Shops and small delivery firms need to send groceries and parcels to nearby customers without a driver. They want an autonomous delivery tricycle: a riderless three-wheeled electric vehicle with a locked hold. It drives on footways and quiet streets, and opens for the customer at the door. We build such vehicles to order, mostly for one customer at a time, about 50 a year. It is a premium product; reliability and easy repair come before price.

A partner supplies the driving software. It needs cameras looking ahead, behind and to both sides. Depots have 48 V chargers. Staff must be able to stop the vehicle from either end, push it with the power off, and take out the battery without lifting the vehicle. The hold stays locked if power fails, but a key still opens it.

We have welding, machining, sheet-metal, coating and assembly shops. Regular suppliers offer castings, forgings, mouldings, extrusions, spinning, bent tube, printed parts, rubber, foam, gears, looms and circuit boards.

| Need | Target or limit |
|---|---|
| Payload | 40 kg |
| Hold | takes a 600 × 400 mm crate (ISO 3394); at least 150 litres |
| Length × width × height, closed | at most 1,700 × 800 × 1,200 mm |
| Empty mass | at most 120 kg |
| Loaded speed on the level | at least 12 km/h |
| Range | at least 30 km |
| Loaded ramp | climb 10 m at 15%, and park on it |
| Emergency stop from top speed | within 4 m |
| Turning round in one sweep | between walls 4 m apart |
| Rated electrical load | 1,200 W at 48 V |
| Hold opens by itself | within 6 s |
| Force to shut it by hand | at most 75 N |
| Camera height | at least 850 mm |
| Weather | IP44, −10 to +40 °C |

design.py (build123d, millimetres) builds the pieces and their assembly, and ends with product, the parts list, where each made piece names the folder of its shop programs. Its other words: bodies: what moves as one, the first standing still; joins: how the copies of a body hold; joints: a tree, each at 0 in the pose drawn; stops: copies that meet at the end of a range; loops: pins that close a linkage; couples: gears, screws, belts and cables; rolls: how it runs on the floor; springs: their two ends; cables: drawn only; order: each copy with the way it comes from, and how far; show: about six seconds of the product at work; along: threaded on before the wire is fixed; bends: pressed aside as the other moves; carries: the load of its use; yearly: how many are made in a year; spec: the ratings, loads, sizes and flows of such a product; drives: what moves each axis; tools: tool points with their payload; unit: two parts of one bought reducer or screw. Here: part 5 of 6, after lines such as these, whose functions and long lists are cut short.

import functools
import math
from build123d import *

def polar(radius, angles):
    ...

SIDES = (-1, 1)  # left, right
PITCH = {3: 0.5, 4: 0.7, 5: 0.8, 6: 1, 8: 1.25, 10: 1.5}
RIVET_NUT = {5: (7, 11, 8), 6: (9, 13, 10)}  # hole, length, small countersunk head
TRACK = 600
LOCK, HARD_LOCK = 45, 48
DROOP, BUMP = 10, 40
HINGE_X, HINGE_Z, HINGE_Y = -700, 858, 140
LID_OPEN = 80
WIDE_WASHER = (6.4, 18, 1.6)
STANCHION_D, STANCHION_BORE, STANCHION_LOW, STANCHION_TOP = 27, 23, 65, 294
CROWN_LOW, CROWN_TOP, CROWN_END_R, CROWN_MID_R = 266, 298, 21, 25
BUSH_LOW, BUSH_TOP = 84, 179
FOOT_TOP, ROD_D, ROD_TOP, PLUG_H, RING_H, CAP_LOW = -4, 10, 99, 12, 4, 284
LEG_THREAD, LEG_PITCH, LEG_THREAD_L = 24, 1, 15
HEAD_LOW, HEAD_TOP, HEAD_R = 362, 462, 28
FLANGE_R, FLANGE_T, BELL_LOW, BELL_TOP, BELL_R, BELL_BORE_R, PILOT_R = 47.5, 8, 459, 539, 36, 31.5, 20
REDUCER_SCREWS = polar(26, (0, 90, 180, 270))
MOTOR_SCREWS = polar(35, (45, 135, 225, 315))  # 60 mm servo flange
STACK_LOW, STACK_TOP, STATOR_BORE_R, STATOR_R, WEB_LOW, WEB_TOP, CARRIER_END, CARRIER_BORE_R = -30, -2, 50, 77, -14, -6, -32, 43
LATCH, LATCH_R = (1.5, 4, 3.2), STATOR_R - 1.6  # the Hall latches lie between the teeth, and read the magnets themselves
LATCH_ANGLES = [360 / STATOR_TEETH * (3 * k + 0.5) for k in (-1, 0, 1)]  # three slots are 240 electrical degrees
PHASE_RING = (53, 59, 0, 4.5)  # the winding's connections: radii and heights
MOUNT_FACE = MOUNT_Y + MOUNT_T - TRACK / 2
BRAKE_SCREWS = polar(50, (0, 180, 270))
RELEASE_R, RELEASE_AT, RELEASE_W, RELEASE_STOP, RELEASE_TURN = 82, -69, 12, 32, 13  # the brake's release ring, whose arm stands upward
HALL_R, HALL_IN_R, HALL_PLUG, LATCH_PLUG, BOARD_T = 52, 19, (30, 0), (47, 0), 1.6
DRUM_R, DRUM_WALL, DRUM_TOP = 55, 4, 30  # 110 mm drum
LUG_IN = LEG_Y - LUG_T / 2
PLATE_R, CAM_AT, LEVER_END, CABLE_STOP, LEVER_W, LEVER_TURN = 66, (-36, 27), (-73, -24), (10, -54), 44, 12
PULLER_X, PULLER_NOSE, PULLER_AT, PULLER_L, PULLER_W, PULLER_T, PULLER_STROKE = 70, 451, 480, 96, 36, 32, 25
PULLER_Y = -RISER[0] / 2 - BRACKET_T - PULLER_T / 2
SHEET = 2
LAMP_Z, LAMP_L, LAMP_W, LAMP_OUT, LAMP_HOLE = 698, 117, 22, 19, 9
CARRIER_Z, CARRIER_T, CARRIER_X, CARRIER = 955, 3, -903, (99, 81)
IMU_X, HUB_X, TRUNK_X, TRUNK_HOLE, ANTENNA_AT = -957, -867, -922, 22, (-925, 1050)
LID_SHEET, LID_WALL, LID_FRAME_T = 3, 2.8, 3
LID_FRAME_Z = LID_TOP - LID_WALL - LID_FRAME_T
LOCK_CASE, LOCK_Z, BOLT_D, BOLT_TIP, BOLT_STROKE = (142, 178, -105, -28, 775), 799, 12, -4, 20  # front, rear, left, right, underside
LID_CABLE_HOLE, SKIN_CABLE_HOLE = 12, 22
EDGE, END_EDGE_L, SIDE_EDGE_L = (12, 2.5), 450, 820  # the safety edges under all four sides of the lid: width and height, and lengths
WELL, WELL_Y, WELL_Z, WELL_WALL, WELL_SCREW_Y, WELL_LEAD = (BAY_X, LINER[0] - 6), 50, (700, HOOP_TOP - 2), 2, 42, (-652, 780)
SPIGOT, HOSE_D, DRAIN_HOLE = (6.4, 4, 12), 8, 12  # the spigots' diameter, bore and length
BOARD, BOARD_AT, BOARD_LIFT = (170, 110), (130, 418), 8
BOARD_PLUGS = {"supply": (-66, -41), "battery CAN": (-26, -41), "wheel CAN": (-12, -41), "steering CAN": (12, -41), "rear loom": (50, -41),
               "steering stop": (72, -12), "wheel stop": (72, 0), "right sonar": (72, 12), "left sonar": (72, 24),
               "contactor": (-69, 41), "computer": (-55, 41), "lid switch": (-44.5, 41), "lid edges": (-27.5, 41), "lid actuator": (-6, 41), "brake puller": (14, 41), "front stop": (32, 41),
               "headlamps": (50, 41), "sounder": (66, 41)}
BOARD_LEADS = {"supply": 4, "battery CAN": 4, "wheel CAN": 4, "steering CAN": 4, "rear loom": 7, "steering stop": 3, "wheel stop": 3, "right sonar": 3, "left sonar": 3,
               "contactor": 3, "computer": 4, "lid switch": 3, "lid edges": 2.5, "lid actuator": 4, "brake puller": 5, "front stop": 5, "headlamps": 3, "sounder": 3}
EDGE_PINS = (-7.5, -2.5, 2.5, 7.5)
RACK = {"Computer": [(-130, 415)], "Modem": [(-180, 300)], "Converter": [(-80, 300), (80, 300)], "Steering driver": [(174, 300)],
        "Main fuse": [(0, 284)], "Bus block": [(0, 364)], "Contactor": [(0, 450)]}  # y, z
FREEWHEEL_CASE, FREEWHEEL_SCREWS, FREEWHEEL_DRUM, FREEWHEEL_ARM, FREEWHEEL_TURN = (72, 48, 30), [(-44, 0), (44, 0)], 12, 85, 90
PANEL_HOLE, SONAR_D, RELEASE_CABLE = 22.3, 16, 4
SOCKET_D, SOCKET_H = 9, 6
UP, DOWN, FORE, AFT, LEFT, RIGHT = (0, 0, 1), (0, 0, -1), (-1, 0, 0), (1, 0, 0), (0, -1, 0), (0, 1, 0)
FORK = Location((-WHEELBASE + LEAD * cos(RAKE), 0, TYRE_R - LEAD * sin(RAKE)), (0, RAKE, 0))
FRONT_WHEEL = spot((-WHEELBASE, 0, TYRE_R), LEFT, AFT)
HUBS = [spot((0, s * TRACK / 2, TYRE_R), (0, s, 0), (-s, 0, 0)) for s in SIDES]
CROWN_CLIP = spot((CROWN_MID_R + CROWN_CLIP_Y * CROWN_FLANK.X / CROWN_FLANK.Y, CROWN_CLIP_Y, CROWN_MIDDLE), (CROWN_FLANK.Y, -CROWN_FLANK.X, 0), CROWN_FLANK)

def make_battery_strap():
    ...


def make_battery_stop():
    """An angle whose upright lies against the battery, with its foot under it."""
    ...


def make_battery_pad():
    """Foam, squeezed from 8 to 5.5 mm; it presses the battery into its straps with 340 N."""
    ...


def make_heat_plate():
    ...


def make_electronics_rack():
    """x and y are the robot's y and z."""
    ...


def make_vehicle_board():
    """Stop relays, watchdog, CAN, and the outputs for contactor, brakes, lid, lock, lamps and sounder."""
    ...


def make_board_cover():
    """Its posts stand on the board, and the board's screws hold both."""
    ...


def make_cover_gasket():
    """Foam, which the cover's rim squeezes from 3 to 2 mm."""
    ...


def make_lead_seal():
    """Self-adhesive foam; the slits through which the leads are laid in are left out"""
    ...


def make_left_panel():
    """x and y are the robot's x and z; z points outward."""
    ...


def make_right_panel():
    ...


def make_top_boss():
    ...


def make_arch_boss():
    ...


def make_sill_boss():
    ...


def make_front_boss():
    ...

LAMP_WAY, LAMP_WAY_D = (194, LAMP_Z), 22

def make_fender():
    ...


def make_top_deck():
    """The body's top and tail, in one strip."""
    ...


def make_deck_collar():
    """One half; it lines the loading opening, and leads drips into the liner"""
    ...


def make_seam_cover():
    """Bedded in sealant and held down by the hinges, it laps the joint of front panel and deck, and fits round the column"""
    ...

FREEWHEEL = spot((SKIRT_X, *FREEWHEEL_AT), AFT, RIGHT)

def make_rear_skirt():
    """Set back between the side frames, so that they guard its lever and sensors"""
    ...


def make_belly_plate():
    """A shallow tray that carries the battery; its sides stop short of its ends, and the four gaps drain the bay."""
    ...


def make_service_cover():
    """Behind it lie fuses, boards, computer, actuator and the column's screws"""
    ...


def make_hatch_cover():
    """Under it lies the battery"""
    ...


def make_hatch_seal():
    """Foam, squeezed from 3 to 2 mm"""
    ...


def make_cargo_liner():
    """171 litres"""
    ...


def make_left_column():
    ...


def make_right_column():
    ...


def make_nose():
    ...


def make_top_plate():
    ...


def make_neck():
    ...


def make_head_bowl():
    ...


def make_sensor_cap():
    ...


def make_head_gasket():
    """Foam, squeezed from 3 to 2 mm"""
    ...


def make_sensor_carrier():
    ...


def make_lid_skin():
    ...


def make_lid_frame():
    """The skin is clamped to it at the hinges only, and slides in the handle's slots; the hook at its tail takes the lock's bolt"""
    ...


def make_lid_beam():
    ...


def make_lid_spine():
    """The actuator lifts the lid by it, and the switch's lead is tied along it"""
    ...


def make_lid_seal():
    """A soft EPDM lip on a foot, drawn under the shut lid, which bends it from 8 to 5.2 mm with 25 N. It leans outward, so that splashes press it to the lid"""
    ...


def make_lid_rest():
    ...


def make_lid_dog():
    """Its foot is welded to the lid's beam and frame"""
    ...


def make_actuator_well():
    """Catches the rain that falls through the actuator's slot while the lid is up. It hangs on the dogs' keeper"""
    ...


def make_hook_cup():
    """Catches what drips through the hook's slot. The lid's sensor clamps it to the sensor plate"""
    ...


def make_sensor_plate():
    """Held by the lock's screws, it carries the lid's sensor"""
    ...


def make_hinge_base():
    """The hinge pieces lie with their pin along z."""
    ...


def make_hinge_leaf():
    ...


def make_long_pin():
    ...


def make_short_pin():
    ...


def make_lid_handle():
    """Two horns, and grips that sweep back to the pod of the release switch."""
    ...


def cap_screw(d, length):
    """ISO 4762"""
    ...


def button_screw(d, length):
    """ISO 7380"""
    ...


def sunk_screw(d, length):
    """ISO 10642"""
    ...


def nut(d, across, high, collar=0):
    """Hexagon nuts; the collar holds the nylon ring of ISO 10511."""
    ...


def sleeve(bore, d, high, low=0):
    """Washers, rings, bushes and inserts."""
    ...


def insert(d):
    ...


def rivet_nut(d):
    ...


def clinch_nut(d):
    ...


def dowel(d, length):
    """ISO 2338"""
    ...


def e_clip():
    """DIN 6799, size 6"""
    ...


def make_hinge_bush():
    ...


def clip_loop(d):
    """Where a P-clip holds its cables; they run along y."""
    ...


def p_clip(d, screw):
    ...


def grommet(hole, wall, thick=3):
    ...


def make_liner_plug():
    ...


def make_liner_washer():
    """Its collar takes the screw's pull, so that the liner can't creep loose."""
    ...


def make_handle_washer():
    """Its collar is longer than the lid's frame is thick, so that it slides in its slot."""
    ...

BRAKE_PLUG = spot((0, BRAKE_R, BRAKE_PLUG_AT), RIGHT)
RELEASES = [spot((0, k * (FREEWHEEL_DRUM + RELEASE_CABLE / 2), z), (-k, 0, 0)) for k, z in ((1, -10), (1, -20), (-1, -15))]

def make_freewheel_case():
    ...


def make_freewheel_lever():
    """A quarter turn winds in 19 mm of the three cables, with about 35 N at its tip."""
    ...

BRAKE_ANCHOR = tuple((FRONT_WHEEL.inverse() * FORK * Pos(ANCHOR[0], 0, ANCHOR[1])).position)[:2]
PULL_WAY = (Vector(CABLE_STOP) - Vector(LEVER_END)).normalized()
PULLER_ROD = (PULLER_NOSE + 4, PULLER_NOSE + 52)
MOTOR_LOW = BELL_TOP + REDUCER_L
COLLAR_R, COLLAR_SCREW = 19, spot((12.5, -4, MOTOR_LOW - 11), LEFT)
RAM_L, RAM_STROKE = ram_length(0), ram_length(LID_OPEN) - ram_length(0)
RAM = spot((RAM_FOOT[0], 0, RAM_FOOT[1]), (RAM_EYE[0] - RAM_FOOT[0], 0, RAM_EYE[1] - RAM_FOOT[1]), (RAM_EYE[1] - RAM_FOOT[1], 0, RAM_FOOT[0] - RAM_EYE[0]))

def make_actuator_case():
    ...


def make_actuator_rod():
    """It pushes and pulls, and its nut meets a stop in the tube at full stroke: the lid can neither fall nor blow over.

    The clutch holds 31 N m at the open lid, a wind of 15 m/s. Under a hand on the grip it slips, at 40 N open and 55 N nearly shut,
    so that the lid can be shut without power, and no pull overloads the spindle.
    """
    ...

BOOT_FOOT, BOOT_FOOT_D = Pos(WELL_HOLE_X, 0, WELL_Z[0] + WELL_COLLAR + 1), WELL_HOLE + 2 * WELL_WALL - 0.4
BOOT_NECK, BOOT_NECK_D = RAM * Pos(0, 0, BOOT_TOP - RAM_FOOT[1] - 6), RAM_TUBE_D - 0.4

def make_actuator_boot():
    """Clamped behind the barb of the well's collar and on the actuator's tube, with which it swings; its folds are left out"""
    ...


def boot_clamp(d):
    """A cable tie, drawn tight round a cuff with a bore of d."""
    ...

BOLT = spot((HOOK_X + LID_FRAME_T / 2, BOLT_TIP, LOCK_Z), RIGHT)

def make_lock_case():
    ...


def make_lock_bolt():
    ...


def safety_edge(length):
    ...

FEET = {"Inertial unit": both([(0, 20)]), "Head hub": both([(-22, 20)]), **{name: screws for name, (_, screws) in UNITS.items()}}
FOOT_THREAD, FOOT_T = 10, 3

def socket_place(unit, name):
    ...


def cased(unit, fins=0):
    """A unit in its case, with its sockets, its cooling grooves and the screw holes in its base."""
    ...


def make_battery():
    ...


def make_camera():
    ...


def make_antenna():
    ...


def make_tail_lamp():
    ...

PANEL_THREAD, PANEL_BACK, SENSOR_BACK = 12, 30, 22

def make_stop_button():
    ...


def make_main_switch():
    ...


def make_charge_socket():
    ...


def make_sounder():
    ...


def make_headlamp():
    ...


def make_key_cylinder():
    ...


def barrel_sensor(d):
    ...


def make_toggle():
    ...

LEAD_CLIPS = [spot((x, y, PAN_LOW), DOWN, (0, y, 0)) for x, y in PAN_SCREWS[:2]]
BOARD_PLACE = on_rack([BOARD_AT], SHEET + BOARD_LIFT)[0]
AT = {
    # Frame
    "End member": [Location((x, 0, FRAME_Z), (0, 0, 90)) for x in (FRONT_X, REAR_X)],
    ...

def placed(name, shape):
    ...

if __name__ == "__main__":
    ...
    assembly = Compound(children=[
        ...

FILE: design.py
        *placed("Lead clip", p_clip(10, 6)),  # Lead clip
        *placed("Pan screw", button_screw(6, 12)),  # Pan screw
        *placed("Lamp grommet", grommet(LAMP_WAY_D, SHEET)),  # Lamp grommet
        *placed("Rear skirt", make_rear_skirt()),  # Rear skirt
        *placed("Skirt nut", clinch_nut(5)),  # Skirt nut
        *placed("Skirt screw", button_screw(5, 8)),  # Skirt screw
        *placed("Left panel", make_left_panel()),  # Left panel
        *placed("Right panel", make_right_panel()),  # Right panel
        *placed("Top boss", make_top_boss()),  # Top boss
        *placed("Arch boss", make_arch_boss()),  # Arch boss
        *placed("Sill boss", make_sill_boss()),  # Sill boss
        *placed("Front boss", make_front_boss()),  # Front boss
        *placed("Panel insert", insert(5)),  # Panel insert
        *placed("Panel screw", button_screw(5, 10)),  # Panel screw
        *placed("Tail lamp", make_tail_lamp()),  # Tail lamp
        *placed("Fender", make_fender()),  # Fender
        *placed("Fender washer", sleeve(*WIDE_WASHER)),  # Fender washer
        *placed("Fender screw", button_screw(6, 12)),  # Fender screw
        *placed("Cargo liner", make_cargo_liner()),  # Cargo liner
        *placed("Service nut", rivet_nut(5)),  # Service nut
        *placed("Hatch nut", rivet_nut(5)),  # Hatch nut
        *placed("Liner plug", make_liner_plug()),  # Liner plug
        *placed("Service cover", make_service_cover()),  # Service cover
        *placed("Service screw", button_screw(5, 12)),  # Service screw
        *placed("Hatch seal", make_hatch_seal()),  # Hatch seal
        *placed("Hatch cover", make_hatch_cover()),  # Hatch cover
        *placed("Hatch screw", button_screw(5, 12)),  # Hatch screw
        *placed("Liner washer", make_liner_washer()),  # Liner washer
        *placed("Liner screw", button_screw(6, 16)),  # Liner screw
        *placed("Top deck", make_top_deck()),  # Top deck
        *placed("Deck collar", make_deck_collar()),  # Deck collar
        *placed("Seam cover", make_seam_cover()),  # Seam cover
        *placed("Lid rest", make_lid_rest()),  # Lid rest
        *placed("Deck screw", button_screw(5, 16)),  # Deck screw
        *placed("Nose", make_nose()),  # Nose
        *placed("Nose insert", insert(5)),  # Nose insert
        *placed("Nose screw", button_screw(5, 10)),  # Nose screw
        *placed("Left column", make_left_column()),  # Left column
        *placed("Right column", make_right_column()),  # Right column
        *placed("Headlamp", make_headlamp()),  # Headlamp
        *placed("Headlamp nut", nut(22, 27, 5)),  # Headlamp nut
        *placed("Column insert", insert(5)),  # Column insert
        *placed("Column screw", button_screw(5, 10)),  # Column screw
        *placed("Top insert", insert(4)),  # Top insert
        *placed("Top plate", make_top_plate()),  # Top plate
        *placed("Top screw", button_screw(4, 14)),  # Top screw
        *placed("Mast screw", button_screw(5, 16)),  # Mast screw
        *placed("Neck", make_neck()),  # Neck
        *placed("Neck dowel", dowel(4, 12)),  # Neck dowel
        *placed("Neck screw", button_screw(6, 20)),  # Neck screw
        *placed("Head bowl", make_head_bowl()),  # Head bowl
        *placed("Sensor carrier", make_sensor_carrier()),  # Sensor carrier
        *placed("Trunk grommet", grommet(TRUNK_HOLE, CARRIER_T)),  # Trunk grommet
        *placed("Carrier screw", cap_screw(5, 35)),  # Carrier screw
        *placed("Camera", make_camera()),  # Camera
        *placed("Camera screw", cap_screw(3, 6)),  # Camera screw
        *placed("Inertial unit", cased("Inertial unit")),  # Inertial unit
        *placed("Head hub", cased("Head hub")),  # Head hub
        *placed("Sensor screw", button_screw(4, 10)),  # Sensor screw
        *placed("Head gasket", make_head_gasket()),  # Head gasket
        *placed("Sensor cap", make_sensor_cap()),  # Sensor cap
        *placed("Cap insert", insert(3)),  # Cap insert
        *placed("Antenna", make_antenna()),  # Antenna
        *placed("Cap screw", cap_screw(3, 10)),  # Cap screw

        *placed("Lid seal", make_lid_seal()),  # Lid seal
        *placed("Safety edge", safety_edge(END_EDGE_L)),  # Safety edge
        *placed("Side edge", safety_edge(SIDE_EDGE_L)),  # Side edge
        *placed("Hinge base", make_hinge_base()),  # Hinge base
        *placed("Hinge screw", button_screw(5, 20)),  # Hinge screw
        *placed("Lid skin", make_lid_skin()),  # Lid skin
        *placed("Lid frame", make_lid_frame()),  # Lid frame
        *placed("Lid beam", make_lid_beam()),  # Lid beam
        *placed("Lid spine", make_lid_spine()),  # Lid spine
        *placed("Lid dog", make_lid_dog()),  # Lid dog
        *placed("Lid grommet", grommet(LID_CABLE_HOLE, LID_FRAME_T, 4.5)),  # Lid grommet
        *placed("Hinge leaf", make_hinge_leaf()),  # Hinge leaf
        *placed("Hinge bush", make_hinge_bush()),  # Hinge bush
        *placed("Leaf screw", sunk_screw(4, 12)),  # Leaf screw
        *placed("Lid handle", make_lid_handle()),  # Lid handle
        *placed("Handle insert", insert(5)),  # Handle insert
        *placed("Handle washer", make_handle_washer()),  # Handle washer
        *placed("Handle screw", button_screw(5, 16)),  # Handle screw
        *placed("Lid switch", make_toggle()),  # Lid switch
        *placed("Lid switch nut", nut(6, 10, 3.2)),  # Lid switch nut
        *placed("Actuator case", make_actuator_case()),  # Actuator case
        *placed("Actuator rod", make_actuator_rod()),  # Actuator rod
        *placed("Actuator well", make_actuator_well()),  # Actuator well
        *placed("Actuator boot", make_actuator_boot()),  # Actuator boot
        *placed("Tube clamp", boot_clamp(BOOT_NECK_D)),  # Tube clamp
        *placed("Collar clamp", boot_clamp(BOOT_FOOT_D)),  # Collar clamp
        *placed("Well grommet", grommet(LID_CABLE_HOLE, WELL_WALL, 4.5)),  # Well grommet
        *placed("Well screw", button_screw(5, 12)),  # Well screw
        *placed("Drain grommet", grommet(DRAIN_HOLE, SHEET, (DRAIN_HOLE - HOSE_D) / 2)),  # Drain grommet
        *placed("Long pin", make_long_pin()),  # Long pin
        *placed("Short pin", make_short_pin()),  # Short pin
        *placed("Pin clip", e_clip()),  # Pin clip
        *placed("Lock case", make_lock_case()),  # Lock case
        *placed("Lock bolt", make_lock_bolt()),  # Lock bolt
        *placed("Lock screw", cap_screw(5, 50)),  # Lock screw
        *placed("Key cylinder", make_key_cylinder()),  # Key cylinder
        *placed("Sensor plate", make_sensor_plate()),  # Sensor plate
        *placed("Hook cup", make_hook_cup()),  # Hook cup
        *placed("Lid sensor", barrel_sensor(12)),  # Lid sensor
        *placed("Lid sensor nut", nut(12, 18, 6)),  # Lid sensor nut
        *placed("Belly plate", make_belly_plate()),  # Belly plate
        *placed("Belly screw", button_screw(6, 12)),  # Belly screw
        *placed("Battery pad", make_battery_pad()),  # Battery pad
        *placed("Battery", make_battery()),  # Battery
        *placed("Battery strap", make_battery_strap()),  # Battery strap
        *placed("Strap nut", clinch_nut(5)),  # Strap nut
        *placed("Strap screw", button_screw(5, 8)),  # Strap screw
        *placed("Battery stop", make_battery_stop()),  # Battery stop
        *placed("Battery stop nut", clinch_nut(5)),  # Battery stop nut
        *placed("Battery stop screw", button_screw(5, 6)),  # Battery stop screw
        *placed("Heat plate", make_heat_plate()),  # Heat plate
        *placed("Wheel driver", cased("Wheel driver", 4)),  # Wheel driver
        *placed("Low bay screw", button_screw(4, 12)),  # Low bay screw
        *placed("Electronics rack", make_electronics_rack()),  # Electronics rack
        *placed("Rack screw", button_screw(5, 12)),  # Rack screw
        *placed("Computer", cased("Computer", 6)),  # Computer
        *placed("Modem", cased("Modem")),  # Modem
        *placed("Steering driver", cased("Steering driver", 3)),  # Steering driver
        *placed("Main fuse", cased("Main fuse")),  # Main fuse
        *placed("Contactor", cased("Contactor")),  # Contactor
        *placed("Bus block", cased("Bus block")),  # Bus block
        *placed("12 V converter", cased("Converter", 3)),  # 12 V converter
        *placed("24 V converter", cased("Converter", 3)),  # 24 V converter
        *placed("Unit nut", clinch_nut(4)),  # Unit nut
        *placed("Unit screw", button_screw(4, 8)),  # Unit screw
        *placed("Standoff", sleeve(3, 4.2, BOARD_LIFT + SHEET)),  # Standoff
        *placed("Vehicle board", make_vehicle_board()),  # Vehicle board
        *placed("Cover gasket", make_cover_gasket()),  # Cover gasket
        *placed("Board cover", make_board_cover()),  # Board cover
        *placed("Lead seal", make_lead_seal()),  # Lead seal
        *placed("Board screw", cap_screw(3, 30)),  # Board screw
        *placed("Junction box", cased("Junction box")),  # Junction box
        *placed("Junction screw", button_screw(4, 10)),  # Junction screw
        *placed("Freewheel case", make_freewheel_case()),  # Freewheel case
        *placed("Freewheel lever", make_freewheel_lever()),  # Freewheel lever
        *placed("Freewheel nut", clinch_nut(4)),  # Freewheel nut
        *placed("Freewheel screw", button_screw(4, 8)),  # Freewheel screw
        *placed("Stop button", make_stop_button()),  # Stop button
        *placed("Main switch", make_main_switch()),  # Main switch
        *placed("Charge socket", make_charge_socket()),  # Charge socket
        *placed("Sounder", make_sounder()),  # Sounder
        *placed("Panel nut", nut(22, 27, 5)),  # Panel nut
        *placed("Sonar", barrel_sensor(SONAR_D)),  # Sonar
        *placed("Sonar nut", nut(SONAR_D, 24, 8)),  # Sonar nut
    ])


# ================================================================ the product
STEEL, ALLOY, PLATE, PRINT = "mild steel S235", "aluminium 6061-T6", "aluminium 5052-H32", "PA12"
POWDER, SILVER, GLOSS, NYLON, BLACK = "black paint", "#dcdbdc paint", "#2e2c2a paint", "light grey plastic", "blackened steel"
SERVO = "servo motor 48 V 200 W, 0.64 N m, 3000 rpm, 60 mm flange, with encoder"
REDUCER = "planetary reducer 50:1, 60 mm, 25 N m rated and 50 N m peak"
STATOR = "stator of a frameless hub motor 48 V 400 W, 14 N m rated and 35 N m peak, 154 x 28, with three bipolar Hall latches DRV5013 in its slots"
PARK_BRAKE = "spring-applied brake 24 V 20 W, 25 N m, with a release ring for a Bowden cable"
DRUM_BRAKE = "drum brake 110 mm: back plate, shoes, return springs, cam, lever and adjuster"
PULLER = "spring-return linear actuator 24 V 40 W, ball screw, 200 N, 120 mm/s, 25 mm stroke, pulls 110 N without power, with position sensor and cable release"
ACTUATOR = "linear actuator 24 V 30 W, 300 N push and pull, IP66, self-locking, with an overload clutch that slips at 500 N either way, position sensor, and an end stop set to 140.5 of its 150 mm stroke"
BOLT_LOCK = "sealed motor bolt lock 24 V 6 W, 80 N, 20 mm stroke, self-locking, holds 1000 N, stays locked without power, with bolt switch and cable release"
FREEWHEEL_UNIT = "freewheel lever for three Bowden cables, latching at both ends, lockable, with a two-pole switch 24 V"
TAPER_BEARING = "taper roller bearing 32005, 25 x 47 x 15"


def made(folder, material, finish, **more):
    return {"folder": folder, "material": material, "finish": finish, **more}


def standard(name, finish="stainless steel"):
    return {"bought": name, **({"finish": finish} if name.startswith(("ISO", "DIN")) else {})}


def unit(name, finish, material, grams, threads=()):
    return {"bought": name, "finish": finish, "material": material, "grams": grams, **({"threads": threads} if threads else {})}


def thread(d, z0, z1, pitch=None, male=False, at=(0, 0)):
    return {"male": male, "d": d, "pitch": pitch or PITCH[d], "from": [*at, z0], "to": [*at, z1]}


def flush_nut(d):
    return unit(f"blind rivet nut M{d} with a small countersunk head", "zinc steel", "steel", d - 3, [thread(d, 0, -RIVET_NUT[d][1])])


def boxed(kind, name, finish, grams):
    return unit(name, finish, "plastic" if "plastic" in finish else "aluminium", grams, [thread(4, 0, FOOT_THREAD, at=p) for p in FEET[kind] if kind not in RACK])


SHAFT_SEAL = unit("shaft seal DIN 3760 A 32 x 47 x 7, NBR", "black rubber", "rubber NBR", 12)
SMALL_GROMMET = unit("grommet for a 22 mm hole, EPDM", "black rubber", "rubber EPDM", 2)
LEAD_GROMMET = unit("grommet for a 12 mm hole and a 3 mm cable, EPDM", "black rubber", "rubber EPDM", 1)
SLOTTED_NUT = unit("slotted blind rivet nut M5 with a small countersunk head, for plastics", "zinc steel", "steel", 2, [thread(5, 0, -RIVET_NUT[5][1])])
PARALLEL_KEY = unit("parallel key DIN 6885 A 5 x 5 x 18", "steel", "steel", 3)
COLLAR_THREAD = {**thread(4, 0, 0), "from": list((COLLAR_SCREW * Pos(0, 0, -5)).position), "to": list((COLLAR_SCREW * Pos(0, 0, -17)).position)}
PANEL_THREADS = [thread(22, 0, -PANEL_THREAD, 1, True)]
PANEL_NUT = unit("panel nut M22 x 1", "nickel", "brass", 10, [thread(22, 0, 5, 1)])

PIECES = {
    # Frame
    "End member": made("end_member", STEEL, POWDER),
    "Side rail": made("side_rail", STEEL, POWDER),
    "Cross member": made("cross_member", STEEL, POWDER),
    "Floor bar": made("floor_bar", STEEL, POWDER),
    "Wheel mount": made("wheel_mount", STEEL, POWDER),
    "Riser": made("riser", STEEL, POWDER),
    "Actuator ear": made("actuator_ear", STEEL, POWDER),
    "Head stay": made("head_stay", STEEL, POWDER),
    "Head tube": made("head_tube", STEEL, POWDER),
    "Front hoop": made("front_hoop", STEEL, POWDER),
    "Rear hoop": made("rear_hoop", STEEL, POWDER),
    "Mast arm": made("mast_arm", STEEL, POWDER),
    "Dog keeper": made("dog_keeper", STEEL, POWDER),
    "Front leg nut": flush_nut(6),
    "Rear leg nut": flush_nut(6),
    "Liner nut": flush_nut(6),
    "Pan nut": flush_nut(6),
    "Lock nut": flush_nut(5),
    "Rack nut": flush_nut(5),
    "Deck nut": flush_nut(5),
    "Hinge nut": flush_nut(5),
    "Mast nut": flush_nut(5),
    "Puller nut": flush_nut(5),
    "Well nut": flush_nut(5),
    # Fork
    "Steerer": made("steerer", "alloy steel 42CrMo4", "zinc steel"),
    "Crown": made("crown", ALLOY, POWDER),
    "Crown washer": unit("hardened washer 8.4 x 35 x 6", BLACK, "steel", 43),
    "Crown screw": standard("ISO4762 M8x20"),
    "Cable clip": unit("nylon P-clip 6 x 12", "black plastic", "plastic", 1),
    "Clip screw": standard("ISO7380 M4x8"),
    "Stanchion": made("stanchion", "steel C45", "chrome", threads=[thread(LEG_THREAD, z, z + LEG_THREAD_L, LEG_PITCH) for z in (STANCHION_LOW, STANCHION_TOP - LEG_THREAD_L)]),
    "Fork cap": made("fork_cap", ALLOY, "aluminium", threads=[thread(LEG_THREAD, CAP_LOW, CROWN_TOP - 2, LEG_PITCH, True)]),
    "Stop plug": made("stop_plug", "brass C360", "brass", threads=[thread(LEG_THREAD, STANCHION_LOW, STANCHION_LOW + PLUG_H, LEG_PITCH, True)]),
    "Rebound ring": unit("rubber buffer ring 10 x 21 x 4", "black rubber", "rubber", 1),
    "Stop rod": made("stop_rod", "stainless steel 303", "stainless steel"),
    "Fork spring": made("fork_spring", "spring steel", "blackened steel"),
    "Slider": made("slider", STEEL, POWDER),
    "Slider foot": made("slider_foot", STEEL, POWDER),
    "Axle lug": made("axle_lug", STEEL, POWDER),
    "Fork arch": made("fork_arch", STEEL, POWDER),
    "Bump buffer": unit("rubber bump stop 10 x 25 x 29", "black rubber", "rubber", 13),
    "Slider bush": made("slider_bush", "acetal (POM)", "white plastic"),
    "Wiper": unit("wiper seal 27 x 31 x 7, NBR, machined to size by the seal maker", "black rubber", "rubber NBR", 2),
    "Rod screw": standard("ISO4762 M6x20"),
    # Headset and steering drive
    "Headset inner ring": unit(TAPER_BEARING, "steel", "steel", 80),
    "Headset outer ring": unit(TAPER_BEARING, "steel", "steel", 35),
    "Headset clip": {**unit("inverted-lug circlip for a 47 mm bore, 1.75 thick, in a DIN 472 groove", BLACK, "spring steel", 7), "flexible": True},
    "Headset seal": SHAFT_SEAL,
    "Headset spacer": made("headset_spacer", ALLOY, "aluminium"),
    "Encoder head": unit("read head of a 14-bit absolute ring encoder, 5 V", "green plastic", "plastic", 20),
    "Encoder screw": standard("ISO4762 M3x12"),
    "Encoder ring": unit("magnetic code ring 25 x 43 x 7", "stainless steel", "stainless steel", 44),
    "Headset nut": standard("ISO4035 M24x1.5"),
    "Steering key": PARALLEL_KEY,
    "Coupling": made("coupling", "steel C45", "zinc steel"),
    "Coupling disc": made("coupling_disc", "phosphor bronze", "bronze"),
    "Drive hub": made("drive_hub", "steel C45", "zinc steel"),
    "Coupling screw": standard("ISO4026 M5x10"),
    "Stop screw": standard("ISO4762 M10x30", BLACK),
    "Drive bell": made("drive_bell", ALLOY, "aluminium"),
    "Stop sleeve": unit("polyurethane rubber sleeve 10 x 14 x 14, 90 Shore A", "black rubber", "rubber", 1),
    "Bell bush": unit("rubber cable bush 8 x 14 x 4", "black rubber", "rubber EPDM", 1),
    "Bell screw": standard("ISO4762 M5x16"),
    "Reducer case": unit(REDUCER, "aluminium", "steel", 720, [thread(5, BELL_TOP, BELL_TOP + 10, at=p) for p in REDUCER_SCREWS] + [thread(4, MOTOR_LOW, MOTOR_LOW - 10, at=p) for p in MOTOR_SCREWS]),
    "Reducer output": unit(REDUCER, "steel", "steel", 250),
    "Reducer input": unit(REDUCER, "steel", "steel", 130, [COLLAR_THREAD]),
    "Collar screw": standard("ISO4762 M4x14"),
    "Reducer screw": standard("ISO4762 M5x16"),
    "Servo case": unit(SERVO, "black paint", "aluminium", 680),
    "Servo rotor": unit(SERVO, "steel", "steel", 240),
    "Servo screw": standard("ISO4762 M4x14"),
    # Front wheel and brake
    "Tyre": unit("tyre 3.00-8 with its tube", "#3a3836 rubber", "rubber", 2100),
    "Rim half": made("rim_half", "steel DC01", POWDER),
    "Valve rim half": made("valve_rim_half", "steel DC01", POWDER),
    "Valve": unit("tyre valve with its cap", "black rubber", "rubber", 6),
    "Rim bolt": standard("ISO4762 M6x14"),
    "Rim nut": standard("ISO7040 M6"),
    "Front hub": made("front_hub", ALLOY, POWDER),
    "Brake drum": made("brake_drum", "cast iron", "black paint"),
    "Hub screw": standard("ISO4762 M6x20"),
    "Front bearing inner ring": standard("BEARING 6201"),
    "Front bearing outer ring": standard("BEARING 6201"),
    "Hub spacer": made("hub_spacer", ALLOY, "aluminium"),
    "Axle spacer": made("axle_spacer", ALLOY, "aluminium"),
    "Front axle": made("front_axle", "alloy steel 42CrMo4", "zinc steel"),
    "Front washer": standard("ISO7089 M12"),
    "Front nut": standard("ISO7040 M12"),
    "Brake plate": unit(DRUM_BRAKE, "black paint", "aluminium", 430, [thread(8, LUG_IN, LUG_IN - 18, at=BRAKE_ANCHOR)]),
    "Brake lever": unit(DRUM_BRAKE, "zinc steel", "steel", 90),
    "Anchor screw": standard("ISO4762 M8x20"),
    "Puller bracket": made("puller_bracket", PLATE, "aluminium"),
    "Bracket nut": standard("CLINCH M5"),
    "Bracket screw": standard("ISO7380 M5x12"),
    "Puller case": unit(PULLER, "black plastic", "aluminium", 320),
    "Puller rod": unit(PULLER, "stainless steel", "stainless steel", 20),
    "Puller screw": standard("ISO4762 M5x40"),
    # Rear wheels; what is inside them
    "Wheel body": made("wheel_body", ALLOY, "#55565a paint"),
    "Wheel face": made("wheel_face", ALLOY, "#55565a paint"),
    "Face screw": standard("ISO4762 M6x14", BLACK),
    "Bent valve": unit("tyre valve TR87, bent 90 degrees, with its cap", "black rubber", "rubber", 12),
    "Motor cover": made("motor_cover", ALLOY, "#55565a paint"),
    "Cover screw": standard("ISO4762 M5x16"),
    "Hub cap": made("hub_cap", PRINT, "#55565a paint"),
    "Rear axle": made("rear_axle", "alloy steel 42CrMo4", "zinc steel"),
    "Inner bearing inner ring": standard("BEARING 6005"),
    "Inner bearing outer ring": standard("BEARING 6005"),
    "Outer bearing inner ring": standard("BEARING 6004"),
    "Outer bearing outer ring": standard("BEARING 6004"),
    "Hub seal": SHAFT_SEAL,
    "Bearing spring": {**unit("bowed spring washer 25.4 x 31.6 x 0.4, 2.8 high when free, 20 N at 1.5", BLACK, "spring steel", 1), "flexible": True},
    "Axle key": PARALLEL_KEY,
    "Stator carrier": made("stator_carrier", ALLOY, "aluminium"),
    "Stator core": unit(STATOR, "steel", "steel", 1400),
    "Stator winding": unit(STATOR, "copper", "copper", 620),
    "Hall latch": unit(STATOR, "black plastic", "plastic", 0.1),
    "Magnet ring": unit("magnet ring of a frameless hub motor, 30 poles, 172 x 28", "nickel", "steel", 820),
    "Hall board": made("hall_board", "FR4", "green"),
    "Hall screw": standard("ISO7380 M3x8"),
    "Pole ring": unit("magnetic pole ring 56 x 74 x 4.5, 102 poles", "dark grey plastic", "plastic", 30),
    "Bearing washer": unit("spacer washer 16 x 26 x 3", "zinc steel", "steel", 8),
    "Bearing nut": standard("ISO4035 M16x1.5"),
    "Axle washer": standard("ISO7089 M16"),
    "Axle nut": standard("ISO10511 M16x1.5"),
    "Brake magnet": unit(PARK_BRAKE, "zinc steel", "steel", 1750, [thread(6, MOUNT_FACE, MOUNT_FACE + 14, at=p) for p in BRAKE_SCREWS]),
    "Brake disc": unit(PARK_BRAKE, "dark grey plastic", "aluminium", 100),
    "Brake release": unit(PARK_BRAKE, "zinc steel", "steel", 80),
    "Brake screw": standard("ISO4762 M6x20"),
    # Body
    "Front panel": made("front_panel", PLATE, SILVER),
    "Grommet": unit("membrane grommet for a 28 mm hole, EPDM", "black rubber", "rubber EPDM", 3),
    "Left side frame": made("left_side_frame", PLATE, POWDER),
    "Left arch liner": made("left_arch_liner", PLATE, POWDER),
    "Right side frame": made("right_side_frame", PLATE, POWDER),
    "Right arch liner": made("right_arch_liner", PLATE, POWDER),
    "Leg washer": unit("DIN 7349 thick washer M6", BLACK, "steel", 5),
    "Leg screw": standard("ISO7380 M6x16", BLACK),
    "Wall nut": standard("CLINCH M5"),
    "Front screw": standard("ISO7380 M5x8"),
    "Tail screw": standard("ISO7380 M5x8", BLACK),
    "Floor nut": standard("CLINCH M6"),
    "Floor screw": standard("ISO7380 M6x10"),
    "Fender nut": standard("CLINCH M6"),
    "Splash pan": made("splash_pan", PLATE, POWDER),
    "Lead clip": unit("rubber-lined P-clip 10 x 12", "black rubber", "stainless steel", 5),
    "Pan screw": standard("ISO7380 M6x12"),
    "Lamp grommet": SMALL_GROMMET,
    "Rear skirt": made("rear_skirt", PLATE, POWDER),
    "Skirt nut": standard("CLINCH M5"),
    "Skirt screw": standard("ISO7380 M5x8", BLACK),
    "Left panel": made("left_panel", "ABS", SILVER),
    "Right panel": made("right_panel", "ABS", SILVER),
    "Top boss": made("top_boss", PRINT, NYLON),
    "Arch boss": made("arch_boss", PRINT, NYLON),
    "Sill boss": made("sill_boss", PRINT, NYLON),
    "Front boss": made("front_boss", PRINT, NYLON),
    "Panel insert": standard("INSERT M5x8"),
    "Panel screw": standard("ISO7380 M5x10"),
    "Tail lamp": unit("self-adhesive LED strip lamp 24 V 1.5 W", "white plastic", "PC", 25),
    "Fender": made("fender", "ABS", "#77787e paint"),
    "Fender washer": unit("ISO 7093 washer M6", "stainless steel", "stainless steel", 3),
    "Fender screw": standard("ISO7380 M6x12"),
    "Cargo liner": made("cargo_liner", "HDPE", "light grey plastic"),
    "Service nut": SLOTTED_NUT,
    "Hatch nut": SLOTTED_NUT,
    "Liner plug": unit("blanking plug for a 16 mm hole, EPDM", "light grey rubber", "rubber EPDM", 2),
    "Service cover": made("service_cover", PLATE, "aluminium"),
    "Service screw": standard("ISO7380 M5x12"),
    "Hatch seal": made("hatch_seal", "foam", "black foam"),
    "Hatch cover": made("hatch_cover", PLATE, "aluminium"),
    "Hatch screw": standard("ISO7380 M5x12"),
    "Liner washer": unit("shoulder washer M6, 22 x 2 with a collar 8.5 x 3.5", "zinc steel", "steel", 6),
    "Liner screw": standard("ISO7380 M6x16"),
    "Top deck": made("top_deck", PLATE, SILVER),
    "Deck collar": made("deck_collar", PLATE, SILVER),
    "Seam cover": made("seam_cover", PLATE, SILVER),
    "Lid rest": made("lid_rest", ALLOY, "aluminium"),
    "Deck screw": standard("ISO7380 M5x16"),
    # Nose, column and head
    "Nose": made("nose", PRINT, SILVER),
    "Nose insert": standard("INSERT M5x8"),
    "Nose screw": standard("ISO7380 M5x10"),
    "Left column": made("left_column", PRINT, GLOSS),
    "Right column": made("right_column", PRINT, GLOSS),
    "Headlamp": unit("LED headlamp 22 mm, 24 V 2 W, IP67", "white plastic", "aluminium", 30, PANEL_THREADS),
    "Headlamp nut": PANEL_NUT,
    "Column insert": standard("INSERT M5x8"),
    "Column screw": standard("ISO7380 M5x10"),
    "Top insert": standard("INSERT M4x6"),
    "Top plate": made("top_plate", ALLOY, "aluminium"),
    "Top screw": standard("ISO7380 M4x14"),
    "Mast screw": standard("ISO7380 M5x16"),
    "Neck": made("neck", ALLOY, POWDER),
    "Neck dowel": standard("ISO2338 4x12"),
    "Neck screw": standard("ISO7380 M6x20"),
    "Head bowl": made("head_bowl", PRINT, "black paint"),
    "Sensor carrier": made("sensor_carrier", ALLOY, "aluminium"),
    "Trunk grommet": SMALL_GROMMET,
    "Carrier screw": standard("ISO4762 M5x35"),
    "Camera": unit("GMSL camera, 120 degree lens, 12 V 1 W, IP67", "black plastic", "aluminium", 35),
    "Camera screw": standard("ISO4762 M3x6"),
    "Inertial unit": boxed("Inertial unit", "six-axis inertial unit 5 V 0.5 W", "aluminium", 45),
    "Head hub": boxed("Head hub", "four-camera link hub with satellite receiver, 12 V 4 W", "aluminium", 110),
    "Sensor screw": standard("ISO7380 M4x10"),
    "Head gasket": made("head_gasket", "foam", "black foam"),
    "Sensor cap": made("sensor_cap", PRINT, "#c4c6cc paint"),
    "Cap insert": standard("INSERT M3x5"),
    "Antenna": unit("self-adhesive satellite and cellular antenna", "black plastic", "plastic", 25),
    "Cap screw": standard("ISO4762 M3x10"),
    # Lid
    "Lid seal": unit("self-adhesive lip seal 12 x 8, EPDM, a closed frame with moulded corners, 10 N a metre when bent to 5.2", "black rubber", "rubber EPDM", 70),
    "Safety edge": unit("self-adhesive safety tape switch 450 x 12 x 2.5, 24 V, opens at 10 N", "black rubber", "rubber", 25),
    "Side edge": unit("self-adhesive safety tape switch 820 x 12 x 2.5, 24 V, opens at 10 N", "black rubber", "rubber", 45),
    "Hinge base": made("hinge_base", ALLOY, "aluminium"),
    "Hinge screw": standard("ISO7380 M5x20"),
    "Lid skin": made("lid_skin", "ABS", SILVER),
    "Lid frame": made("lid_frame", PLATE, "aluminium"),
    "Lid beam": made("lid_beam", "aluminium 6063-T6", "aluminium"),
    "Lid spine": made("lid_spine", PLATE, "aluminium"),
    "Lid dog": made("lid_dog", PLATE, "aluminium"),
    "Lid grommet": LEAD_GROMMET,
    "Hinge leaf": made("hinge_leaf", ALLOY, "aluminium"),
    "Hinge bush": unit("plain bush 8 x 10 x 16", "bronze", "bronze", 4),
    "Leaf screw": standard("ISO10642 M4x12"),
    "Lid handle": made("lid_handle", PRINT, "black paint"),
    "Handle insert": standard("INSERT M5x8"),
    "Handle washer": unit("shoulder washer M5, 14 x 1.5 with a collar 7 x 3.2", "stainless steel", "stainless steel", 2),
    "Handle screw": standard("ISO7380 M5x16"),
    "Lid switch": unit("sealed toggle switch, momentary, 24 V 1 A", "nickel", "plastic", 6, [thread(6, -3, 5, 0.75, True)]),
    "Lid switch nut": standard("ISO4035 M6x0.75"),
    "Actuator case": unit(ACTUATOR, "aluminium", "aluminium", 720),
    "Actuator rod": unit(ACTUATOR, "stainless steel", "aluminium", 160),
    "Actuator well": made("actuator_well", PRINT, NYLON),
    "Actuator boot": unit("rubber boot 70 to 30, 60 high, EPDM", "black rubber", "rubber EPDM", 20),
    "Tube clamp": unit("cable tie 4.8 x 160 as a boot clamp, PA66", "black plastic", "plastic", 1),
    "Collar clamp": unit("cable tie 4.8 x 300 as a boot clamp, PA66", "black plastic", "plastic", 2),
    "Well grommet": LEAD_GROMMET,
    "Well screw": standard("ISO7380 M5x12"),
    "Drain grommet": unit("grommet for a 12 mm hole and an 8 mm hose, EPDM", "black rubber", "rubber EPDM", 1),
    "Long pin": made("long_pin", "stainless steel 303", "stainless steel"),
    "Short pin": made("short_pin", "stainless steel 303", "stainless steel"),
    "Pin clip": standard("DIN6799 6"),
    "Lock case": unit(BOLT_LOCK, "zinc steel", "steel", 280),
    "Lock bolt": unit(BOLT_LOCK, "stainless steel", "stainless steel", 45),
    "Lock screw": standard("ISO4762 M5x50"),
    "Key cylinder": unit("key cylinder 22 mm that pulls a Bowden cable", "nickel", "brass", 70, PANEL_THREADS),
    "Sensor plate": made("sensor_plate", PLATE, "aluminium"),
    "Hook cup": made("hook_cup", PRINT, NYLON),
    "Lid sensor": unit("inductive proximity switch M12, 24 V, 8 mm on all metals, IP67", "nickel", "brass", 18, [thread(12, 0, -SENSOR_BACK, 1, True)]),
    "Lid sensor nut": standard("ISO4035 M12x1"),
    # Battery and electrics
    "Belly plate": made("belly_plate", PLATE, POWDER),
    "Belly screw": standard("ISO7380 M6x12", BLACK),
    "Battery pad": made("battery_pad", "foam", "black foam"),
    "Battery": unit("lithium battery pack 48 V 20 Ah 50 A in a sealed IP67 case with a sunk grip, with protection board, thermistor and CAN", "#27313d plastic", "plastic", 9000),
    "Battery strap": made("battery_strap", PLATE, "aluminium"),
    "Strap nut": standard("CLINCH M5"),
    "Strap screw": standard("ISO7380 M5x8", BLACK),
    "Battery stop": made("battery_stop", PLATE, "aluminium"),
    "Battery stop nut": standard("CLINCH M5"),
    "Battery stop screw": standard("ISO7380 M5x6", BLACK),
    "Heat plate": made("heat_plate", PLATE, "aluminium"),
    "Wheel driver": boxed("Wheel driver", "sealed servo driver 48 V 15 A, 30 A peak, with CAN and two-channel safe torque off", "aluminium", 480),
    "Low bay screw": standard("ISO7380 M4x12"),
    "Electronics rack": made("electronics_rack", PLATE, "aluminium"),
    "Rack screw": standard("ISO7380 M5x12"),
    "Computer": boxed("Computer", "fanless driving computer 12 V 40 W", "dark grey paint", 1300),
    "Modem": boxed("Modem", "cellular modem 12 V 4 W", "dark grey paint", 150),
    "Steering driver": boxed("Steering driver", "sealed servo driver 48 V 8 A, 20 A peak, with CAN and two-channel safe torque off", "aluminium", 280),
    "Main fuse": boxed("Main fuse", "fuse box 58 V: 50 A for the main lead, 10 A for the charging lead", "black plastic", 100),
    "Contactor": boxed("Contactor", "sealed contactor 48 V 80 A with precharge and a mirror contact, coil 24 V 4 W", "black plastic", 350),
    "Bus block": boxed("Bus block", "three-pole distribution block 80 A with fuses of 30, 30, 15, 5 and 5 A", "dark grey plastic", 220),
    "12 V converter": boxed("Converter", "converter 48 V to 12 V 8 A", "aluminium", 260),
    "24 V converter": boxed("Converter", "converter 48 V to 24 V 6 A", "aluminium", 260),
    "Unit nut": standard("CLINCH M4"),
    "Unit screw": standard("ISO7380 M4x8"),
    "Standoff": standard("STANDOFF M3x10"),
    "Vehicle board": made("vehicle_board", "FR4", "green"),
    "Cover gasket": made("cover_gasket", "foam", "black foam"),
    "Board cover": made("board_cover", PRINT, NYLON),
    "Lead seal": made("lead_seal", "foam", "black foam"),
    "Board screw": standard("ISO4762 M3x30"),
    "Junction box": boxed("Junction box", "sealed junction box, 11 ports", "black plastic", 120),
    "Junction screw": standard("ISO7380 M4x10", BLACK),
    "Freewheel case": unit(FREEWHEEL_UNIT, "black plastic", "plastic", 130),
    "Freewheel lever": unit(FREEWHEEL_UNIT, "red plastic", "plastic", 50),
    "Freewheel nut": standard("CLINCH M4"),
    "Freewheel screw": standard("ISO7380 M4x8", BLACK),
    "Stop button": unit("emergency stop button 22 mm, two channels, 24 V, IP65", "red plastic", "plastic", 55, PANEL_THREADS),
    "Main switch": unit("battery switch 22 mm with a removable key, 60 V 63 A, IP67", "black plastic", "plastic", 60, PANEL_THREADS),
    "Charge socket": unit("charging socket 22 mm with its cap, 60 V 10 A, IP67", "black plastic", "plastic", 35, PANEL_THREADS),
    "Sounder": unit("warning sounder 22 mm, 24 V 2 W, 95 dB, IP67", "black plastic", "plastic", 25, PANEL_THREADS),
    "Panel nut": PANEL_NUT,
    "Sonar": unit("ultrasonic range sensor M16, 24 V", "black plastic", "plastic", 15, [thread(SONAR_D, 0, -SENSOR_BACK, 1, True)]),
    "Sonar nut": standard("ISO4035 M16x1"),
}


def copies(*names, side=None):
    """The copies of these pieces; with a side, those on the left (-1), in the middle (0) or on the right (1)."""
    found = []
    for name in names:
        if name not in AT:
            found.append(name)
        else:
            found += [f"{name}-{k}" for k, at in enumerate(AT[name], 1) if side is None or (abs(at.position.Y) > 0.5) * math.copysign(1, at.position.Y) == side]
    return found


def place_of(copy):
    name, _, k = copy.rpartition("-")
    return AT[name][int(k) - 1]


def xyz(v):
    return [round(c, 4) + 0.0 for c in v]


def point(at, *local):
    return xyz((at * Pos(*local)).position)


def way_of(at, local=UP):
    return xyz((at * Pos(local)).position - at.position)


STEER, SINK = way_of(FORK), way_of(FORK, DOWN)
NAMED_SIDES = list(zip(SIDES, ("left", "right"), (1, 2)))
TURNING = ["Wheel body", "Wheel face", "Face screw", "Bent valve", "Motor cover", "Cover screw", "Hub cap", "Inner bearing outer ring", "Outer bearing outer ring", "Hub seal", "Magnet ring", "Pole ring", "Brake disc"]
BODIES = {
    "frame": [],
    "steerer": copies("Steerer", "Crown", "Crown washer", "Crown screw", "Cable clip", "Clip screw", "Stanchion", "Fork cap", "Stop plug", "Fork spring", "Headset inner ring", "Headset spacer", "Encoder ring",
                      "Headset nut", "Steering key", "Coupling", "Coupling disc", "Drive hub", "Coupling screw", "Stop screw", "Stop sleeve", "Reducer output"),
    "servo rotor": copies("Servo rotor", "Reducer input", "Collar screw"),
    "sliders": copies("Slider", "Slider foot", "Axle lug", "Fork arch", "Bump buffer", "Slider bush", "Wiper", "Stop rod", "Rebound ring", "Rod screw", "Front axle", "Front washer", "Front nut", "Hub spacer",
                      "Axle spacer", "Front bearing inner ring", "Brake plate", "Anchor screw"),
    "front wheel": copies("Tyre-1", "Valve-1", "Rim half", "Valve rim half", "Rim bolt", "Rim nut", "Front hub", "Brake drum", "Hub screw", "Front bearing outer ring"),
    "brake lever": copies("Brake lever"),
    "puller rod": copies("Puller rod"),
    **{f"{name} wheel": copies(f"Tyre-{k + 1}", *TURNING, side=s) for s, name, k in NAMED_SIDES},
    **{f"{name} release": copies("Brake release", side=s) for s, name, _ in NAMED_SIDES},
    "freewheel lever": copies("Freewheel lever"),
    "lid": copies("Lid skin", "Lid frame", "Lid beam", "Lid spine", "Lid dog", "Lid grommet", "Hinge leaf", "Hinge bush", "Leaf screw", "Lid handle", "Handle insert", "Handle washer", "Handle screw", "Lid switch", "Lid switch nut"),
    "lock bolt": copies("Lock bolt"),
    "actuator case": copies("Actuator case", "Actuator boot", "Tube clamp"),
    "actuator rod": copies("Actuator rod", "Short pin", "Pin clip-4"),
}


def join(how, firsts, seconds):
    """Each of the first copies to one of the second, which share them out in order."""
    firsts, seconds = copies(*firsts.split(", ")), copies(*seconds.split(", "))
    return [[a, seconds[k * len(seconds) // len(firsts)], how] for k, a in enumerate(firsts)]


def by_side(how, name, left, right):
    return [[a, copies(other)[0], how] for s, other in zip(SIDES, (left, right)) for a in copies(name, side=s)]


# Threads without a locking nut get a medium threadlocker, or a nylon patch next to ABS.
# Motor covers, the axles' cable bores, camera lenses and the lid's handle are bedded in sealant, which is not drawn
JOINS = [
    # MIG fillet welds in the frame and the sliders, TIG in aluminium
    *[j for end in ("End member-1", "End member-2") for j in join("weld", "Side rail", end)],
    *[j for rail in ("Side rail-1", "Side rail-2") for j in join("weld", "Cross member, Floor bar", rail)],
    *join("weld", "Wheel mount", "Side rail"), *join("weld", "Riser, Front hoop", "End member-1"), *join("weld", "Rear hoop", "End member-2"),
    *join("weld", "Actuator ear, Head stay, Front hoop", "Riser"), *join("weld", "Head tube", "Head stay"), *join("weld", "Mast arm, Dog keeper", "Front hoop"),
    *join("weld", "Slider foot", "Slider"), *join("weld", "Axle lug", "Slider"), *join("weld", "Slider", "Fork arch"),
    *join("weld", "Left arch liner, Right arch liner", "Left side frame, Right side frame"), *join("weld", "Lid beam, Lid spine", "Lid frame"),
    *join("weld", "Lid spine, Lid dog", "Lid beam"), *join("weld", "Lid dog", "Lid frame"), *join("weld", "Deck collar", "Top deck"),
    *join("crimp", "Front leg nut, Rack nut, Hinge nut", "Front hoop"), *join("crimp", "Rear leg nut, Deck nut, Lock nut", "Rear hoop"),
    *join("crimp", "Liner nut", "Cross member-1, Cross member-3"), *join("crimp", "Pan nut", "Cross member-2, Cross member-3"), *join("crimp", "Service nut, Hatch nut", "Cargo liner"),
    *by_side("crimp", "Mast nut", "Mast arm-1", "Mast arm-2"), *join("crimp", "Puller nut", "Head stay"), *join("crimp", "Well nut", "Dog keeper"), *join("press", "Bracket nut", "Puller bracket"),
    *[j for name in ("Wall nut", "Floor nut", "Fender nut") for j in by_side("press", name, "Left side frame", "Right side frame")],
    *join("press", "Skirt nut, Freewheel nut", "Rear skirt"), *join("press", "Strap nut", "Belly plate"), *join("press", "Battery stop nut", "Battery stop"), *join("press", "Standoff, Unit nut", "Electronics rack"),
    *[[a, b, "press"] for s in SIDES for a, b in zip(copies("Panel insert", side=s), copies("Top boss", "Arch boss", "Sill boss", "Front boss", side=s))],
    *join("press", "Nose insert", "Nose"), *join("press", "Cap insert", "Sensor cap"), *join("press", "Handle insert", "Lid handle"),
    *[j for name in ("Column insert", "Top insert") for j in by_side("press", name, "Left column", "Right column")],
    # Fork and steering
    *join("press", "Steerer, Stanchion", "Crown"), *join("press", "Slider bush", "Slider"), *join("press", "Wiper", "Slider"),
    *join("press", "Rebound ring", "Stop rod"), *join("press", "Bump buffer", "Stop rod"),
    *join("snap", "Headset clip", "Head tube"), *join("press", "Headset outer ring, Headset seal", "Head tube"), *join("press", "Stop sleeve", "Stop screw"), *join("press", "Bell bush", "Drive bell"),
    *join("clamp", "Reducer input", "Servo rotor"),
    *join("press", "Front bearing outer ring", "Front hub"), *join("press", "Rim half, Valve rim half", "Tyre-1"), *join("press", "Tyre-2, Tyre-3", "Wheel body"),
    *join("press", "Valve", "Valve rim half"), *join("press", "Bent valve", "Wheel body"), *join("press", "Wheel face", "Tyre-2, Tyre-3"),
    *join("press", "Inner bearing outer ring", "Motor cover"), *join("press", "Hub seal", "Motor cover"),
    *join("press", "Outer bearing outer ring", "Wheel body"), *join("snap", "Hub cap", "Wheel face"),
    *join("glue", "Magnet ring", "Wheel body"), *join("glue", "Stator core", "Stator carrier"), *join("glue", "Pole ring", "Motor cover"),
    # Body and lid; glue lines are drawn without thickness
    *[j for name in ("Top boss", "Arch boss", "Sill boss", "Front boss", "Tail lamp") for j in by_side("glue", name, "Left panel", "Right panel")],
    *join("snap", "Grommet", "Front panel"), *join("snap", "Liner plug", "Cargo liner"), *join("glue", "Lid seal, Safety edge, Side edge", "Top deck"), *join("glue", "Battery pad", "Belly plate"),
    *by_side("snap", "Lamp grommet", "Left side frame", "Right side frame"), *join("snap", "Trunk grommet, Lid grommet", "Sensor carrier, Lid frame"),
    *join("glue", "Head gasket", "Head bowl"), *join("glue", "Antenna", "Sensor cap"), *join("press", "Neck dowel", "Neck"), *join("press", "Hinge bush", "Hinge leaf"),
    *[j for sheet in ("Front panel", "Top deck") for j in join("glue", "Seam cover", sheet)], *join("glue", "Hatch seal, Cover gasket, Lead seal", "Hatch cover, Electronics rack, Board cover"),
    *join("press", "Actuator boot", "Actuator case"), *join("clamp", "Tube clamp", "Actuator boot"),
    *join("snap", "Well grommet", "Actuator well"), *join("snap", "Drain grommet", "Belly plate, Splash pan"),
]


def joint(name, kind, base, moves, at, axis, limits=None, **more):
    return {"name": name, "type": kind, "on": base, "moves": moves, "at": xyz(at), "axis": xyz(axis), **({"range": limits} if limits else {}), **more}


PULL = round(math.dist(CAM_AT, LEVER_END) * math.radians(LEVER_TURN), 1)
UNLOCKED, RAM_PAIR = {"lid lock": BOLT_STROKE}, copies("Actuator case", "Actuator rod")

JOINTS = [
    joint("steering", "hinge", "frame", "steerer", point(FORK, 0, 0, (HEAD_LOW + HEAD_TOP) / 2), STEER, [-LOCK, LOCK]),
    joint("servo", "hinge", "frame", "servo rotor", point(FORK, 0, 0, MOTOR_LOW), STEER),
    joint("fork", "slide", "steerer", "sliders", point(FORK, 0, 0, BUSH_TOP), STEER, [-DROOP, BUMP]),
    joint("front wheel", "hinge", "sliders", "front wheel", FRONT_WHEEL.position, LEFT),
    joint("brake pull", "slide", "frame", "puller rod", point(FORK, PULLER_X, PULLER_Y, PULLER_AT), STEER, [0, PULL]),
    joint("front brake", "hinge", "sliders", "brake lever", point(FRONT_WHEEL, *CAM_AT, DRUM_TOP), LEFT, [0, LEVER_TURN]),
    *[joint(f"{name} wheel", "hinge", "frame", f"{name} wheel", HUBS[k - 1].position, LEFT) for _, name, k in NAMED_SIDES],
    joint("freewheel", "hinge", "frame", "freewheel lever", point(FREEWHEEL, 0, 0, -FREEWHEEL_CASE[2] / 2), FORE, [0, FREEWHEEL_TURN], holds_by=copies("Freewheel case", "Freewheel lever")),
    *[joint(f"{name} release", "hinge", "frame", f"{name} release", point(HUBS[k - 1], 0, 0, RELEASE_AT), RIGHT, [0, RELEASE_TURN]) for _, name, k in NAMED_SIDES],
    joint("lid lock", "slide", "frame", "lock bolt", point(BOLT, 0, 0, -30), LEFT, [0, BOLT_STROKE]),
    joint("lid", "hinge", "frame", "lid", (HINGE_X, 0, HINGE_Z), LEFT, [0, LID_OPEN], after=UNLOCKED, holds_by=RAM_PAIR),
    joint("actuator swing", "hinge", "frame", "actuator case", RAM.position, LEFT, [-1, 10], after=UNLOCKED),
    joint("lid stroke", "slide", "actuator case", "actuator rod", point(RAM, 0, 0, RAM_L / 2), way_of(RAM), [0, round(RAM_STROKE, 1)], after=UNLOCKED, holds_by=RAM_PAIR),
]

BEND = 3.5  # diameters
BOWDEN_BEND = 8


def lead(d, *stations, bodies=(), colour="black", bend=BEND):
    """A cable through stations, each corner rounded. bodies: what its first stations ride on, if not on the frame."""
    points = [Vector(p) for station in stations for p in (station if isinstance(station, list) else [station])]
    ways = [(b - a).normalized() for a, b in zip(points, points[1:])]
    riders = list(bodies) + ["frame"] * len(points)
    through = [(riders[0], points[0], ways[0])]
    for body, corner, before, after in zip(riders[1:], points[1:], ways, ways[1:]):
        half, radius = math.radians(before.get_angle(after)) / 2, bend * d
        crest = corner + (after - before).normalized() * radius * (1 / math.cos(half) - 1)
        through += [(body, corner - before * radius * math.tan(half), before), (body, crest, (before + after).normalized()), (body, corner + after * radius * math.tan(half), after)]
    through.append((riders[len(ways)], points[-1], ways[-1]))
    return {"d": d, "finish": f"{colour} rubber", "through": [[body, xyz(at), xyz(way)] for body, at, way in through]}


def out_of(place, start, straight):
    return [(place * Pos(0, 0, z)).position for z in (start, start + straight)]


def plug(name, socket, straight, copy=0):
    """Where a cable leaves a unit's socket, and its first corner."""
    return out_of(AT[name][copy] * socket_place("Converter" if "converter" in name else name, socket), SOCKET_H, straight)


def board(socket, straight, aside=0):
    return out_of(BOARD_PLACE * Pos(*BOARD_PLUGS[socket], 0) * Pos(aside, 0, 0), BOARD_T, straight)


def behind(name, depth, straight, copy=0, aside=0):
    """The terminals at the back of a unit that sits in a panel."""
    return out_of(AT[name][copy] * Pos(0, aside, 0), -depth, -straight)


def to(stations):
    return stations[::-1]


def local(place, *points):
    return [(place * Pos(p)).position for p in points]


def motor_lead(n, socket, aside, axle_x, *inside):
    """From a wheel driver through the floor's grommet and the clip under the pan into the axle."""
    start, loop = plug("Wheel driver", socket, 59, n), (LEAD_CLIPS[n] * Pos(clip_loop(10))).position
    y = loop.Y + aside
    return start, [(loop.X - 40, y, loop.Z), (loop.X + 16, y, loop.Z)], local(HUBS[n], (axle_x, 0, abs(y + 3 * aside) - TRACK / 2), *inside)


def latch_lead(hub, k):
    """Over the coils' ends to the Hall board."""
    angle, low, y = LATCH_ANGLES[k], STACK_LOW - 6.3, 2 * (k - 1)
    tip, bend = (polar(radius, [angle])[0] for radius in (LATCH_R + LATCH[0] / 2, 66))
    return lead(1.5, local(hub, (*tip, STACK_LOW + 1), (*tip, low), *[(*bend, low), (60, y, low)][k == 1:], (LATCH_PLUG[0], y, CARRIER_END - BOARD_T - 0.75)))


def release_cable(s, name, k):
    arm, drum = HUBS[k - 1] * Pos(-s * RELEASE_W / 2, RELEASE_R, RELEASE_AT), out_of(FREEWHEEL * RELEASES[1 + s], 0, 70)
    _, y, z = arm.position
    return lead(RELEASE_CABLE, arm.position, (114, y, z), (drum[1].X, s * 160, z), to(drum), bodies=[f"{name} release", "frame", "frame", "frame", "freewheel lever"], bend=BOWDEN_BEND)


def rear_leads(s, side, k):
    hub, n, board_z = HUBS[k - 1], k - 1, CARRIER_END + 1.6
    return [
        lead(6, *motor_lead(n, "phases", -1.8, -1.7, (-1.7, 0, CARRIER_END), (PHASE_RING[0] - 7, 0, 1.2), (PHASE_RING[0], 0, 1.2))),
        lead(3, *motor_lead(n, "sensors", 3, 3.3, (3.3, 0, board_z), (HALL_PLUG[0] - 3, 0, board_z))),
        *[latch_lead(hub, latch) for latch in range(3)],
        lead(4, out_of(hub * BRAKE_PLUG, SOCKET_H, 36), (108, s * 240, 280), (146, s * 198, 280), to(plug("Junction box", f"{side} brake", 20))),
        lead(3, plug("Junction box", f"{side} lamp", 230 + 20 * s), (LAMP_WAY[0], s * 200, LAMP_Z - 30), (LAMP_WAY[0], s * 215, LAMP_Z), to(behind("Tail lamp", SOCKET_H, 23.5, n))),
        lead(3, behind("Sonar", SENSOR_BACK, 32, k + 1), to(plug("Junction box", f"{side} sonar", 16))),
        release_cable(s, side, k),
    ]


def servo_lead(d, socket, place, y):
    return lead(d, plug("Steering driver", socket, 60), (-590, y + 150, 640), (-770, y + 12, 650), to(out_of(FORK * place, SOCKET_H, 40)))


def edge_lead(pin, name, copy, drop, *way):
    end = board("lid edges", 36, EDGE_PINS[pin])
    return lead(BOARD_LEADS["lid edges"], behind(name, SOCKET_H, drop, copy), *way, end[1] + Vector(0, 0, 150), to(end))


def hose(at, low, *way):
    """From the spigot under a floor, down through the last of the way's places."""
    return lead(HOSE_D, (*at, low - SPIGOT[2]), (*at, low - 45), *way)


STOP_AHEAD = Vector(*CABLE_STOP, LEVER_W)
CLIP_LOOP = FORK * CROWN_CLIP * Pos(clip_loop(6))
# The brake cable's PTFE-lined sheath is fast only at its ends. It hangs behind the left leg in an open loop, 70 longer than the straight way to the crown,
# which takes up the fork's stroke; it slides in the crown's clip as the fork turns, and runs on into the puller. Its bends add up to 165 degrees, none tighter than R 60.
BRAKE_CABLE = lead(5, local(FRONT_WHEEL, Vector(*LEVER_END, LEVER_W) + PULL_WAY * 54, STOP_AHEAD + PULL_WAY * 16), local(FORK, (88, -62, -56)), local(CLIP_LOOP, (0, -45, 0), (0, 22, 0)),
                   local(FORK, (PULLER_X, PULLER_Y, PULLER_NOSE - 16), (PULLER_X, PULLER_Y, PULLER_ROD[0])), bodies=["brake lever", "sliders", "sliders", "steerer", "steerer", "frame", "puller rod"], bend=12)
LID_WAY = LID_FRAME_Z - 9
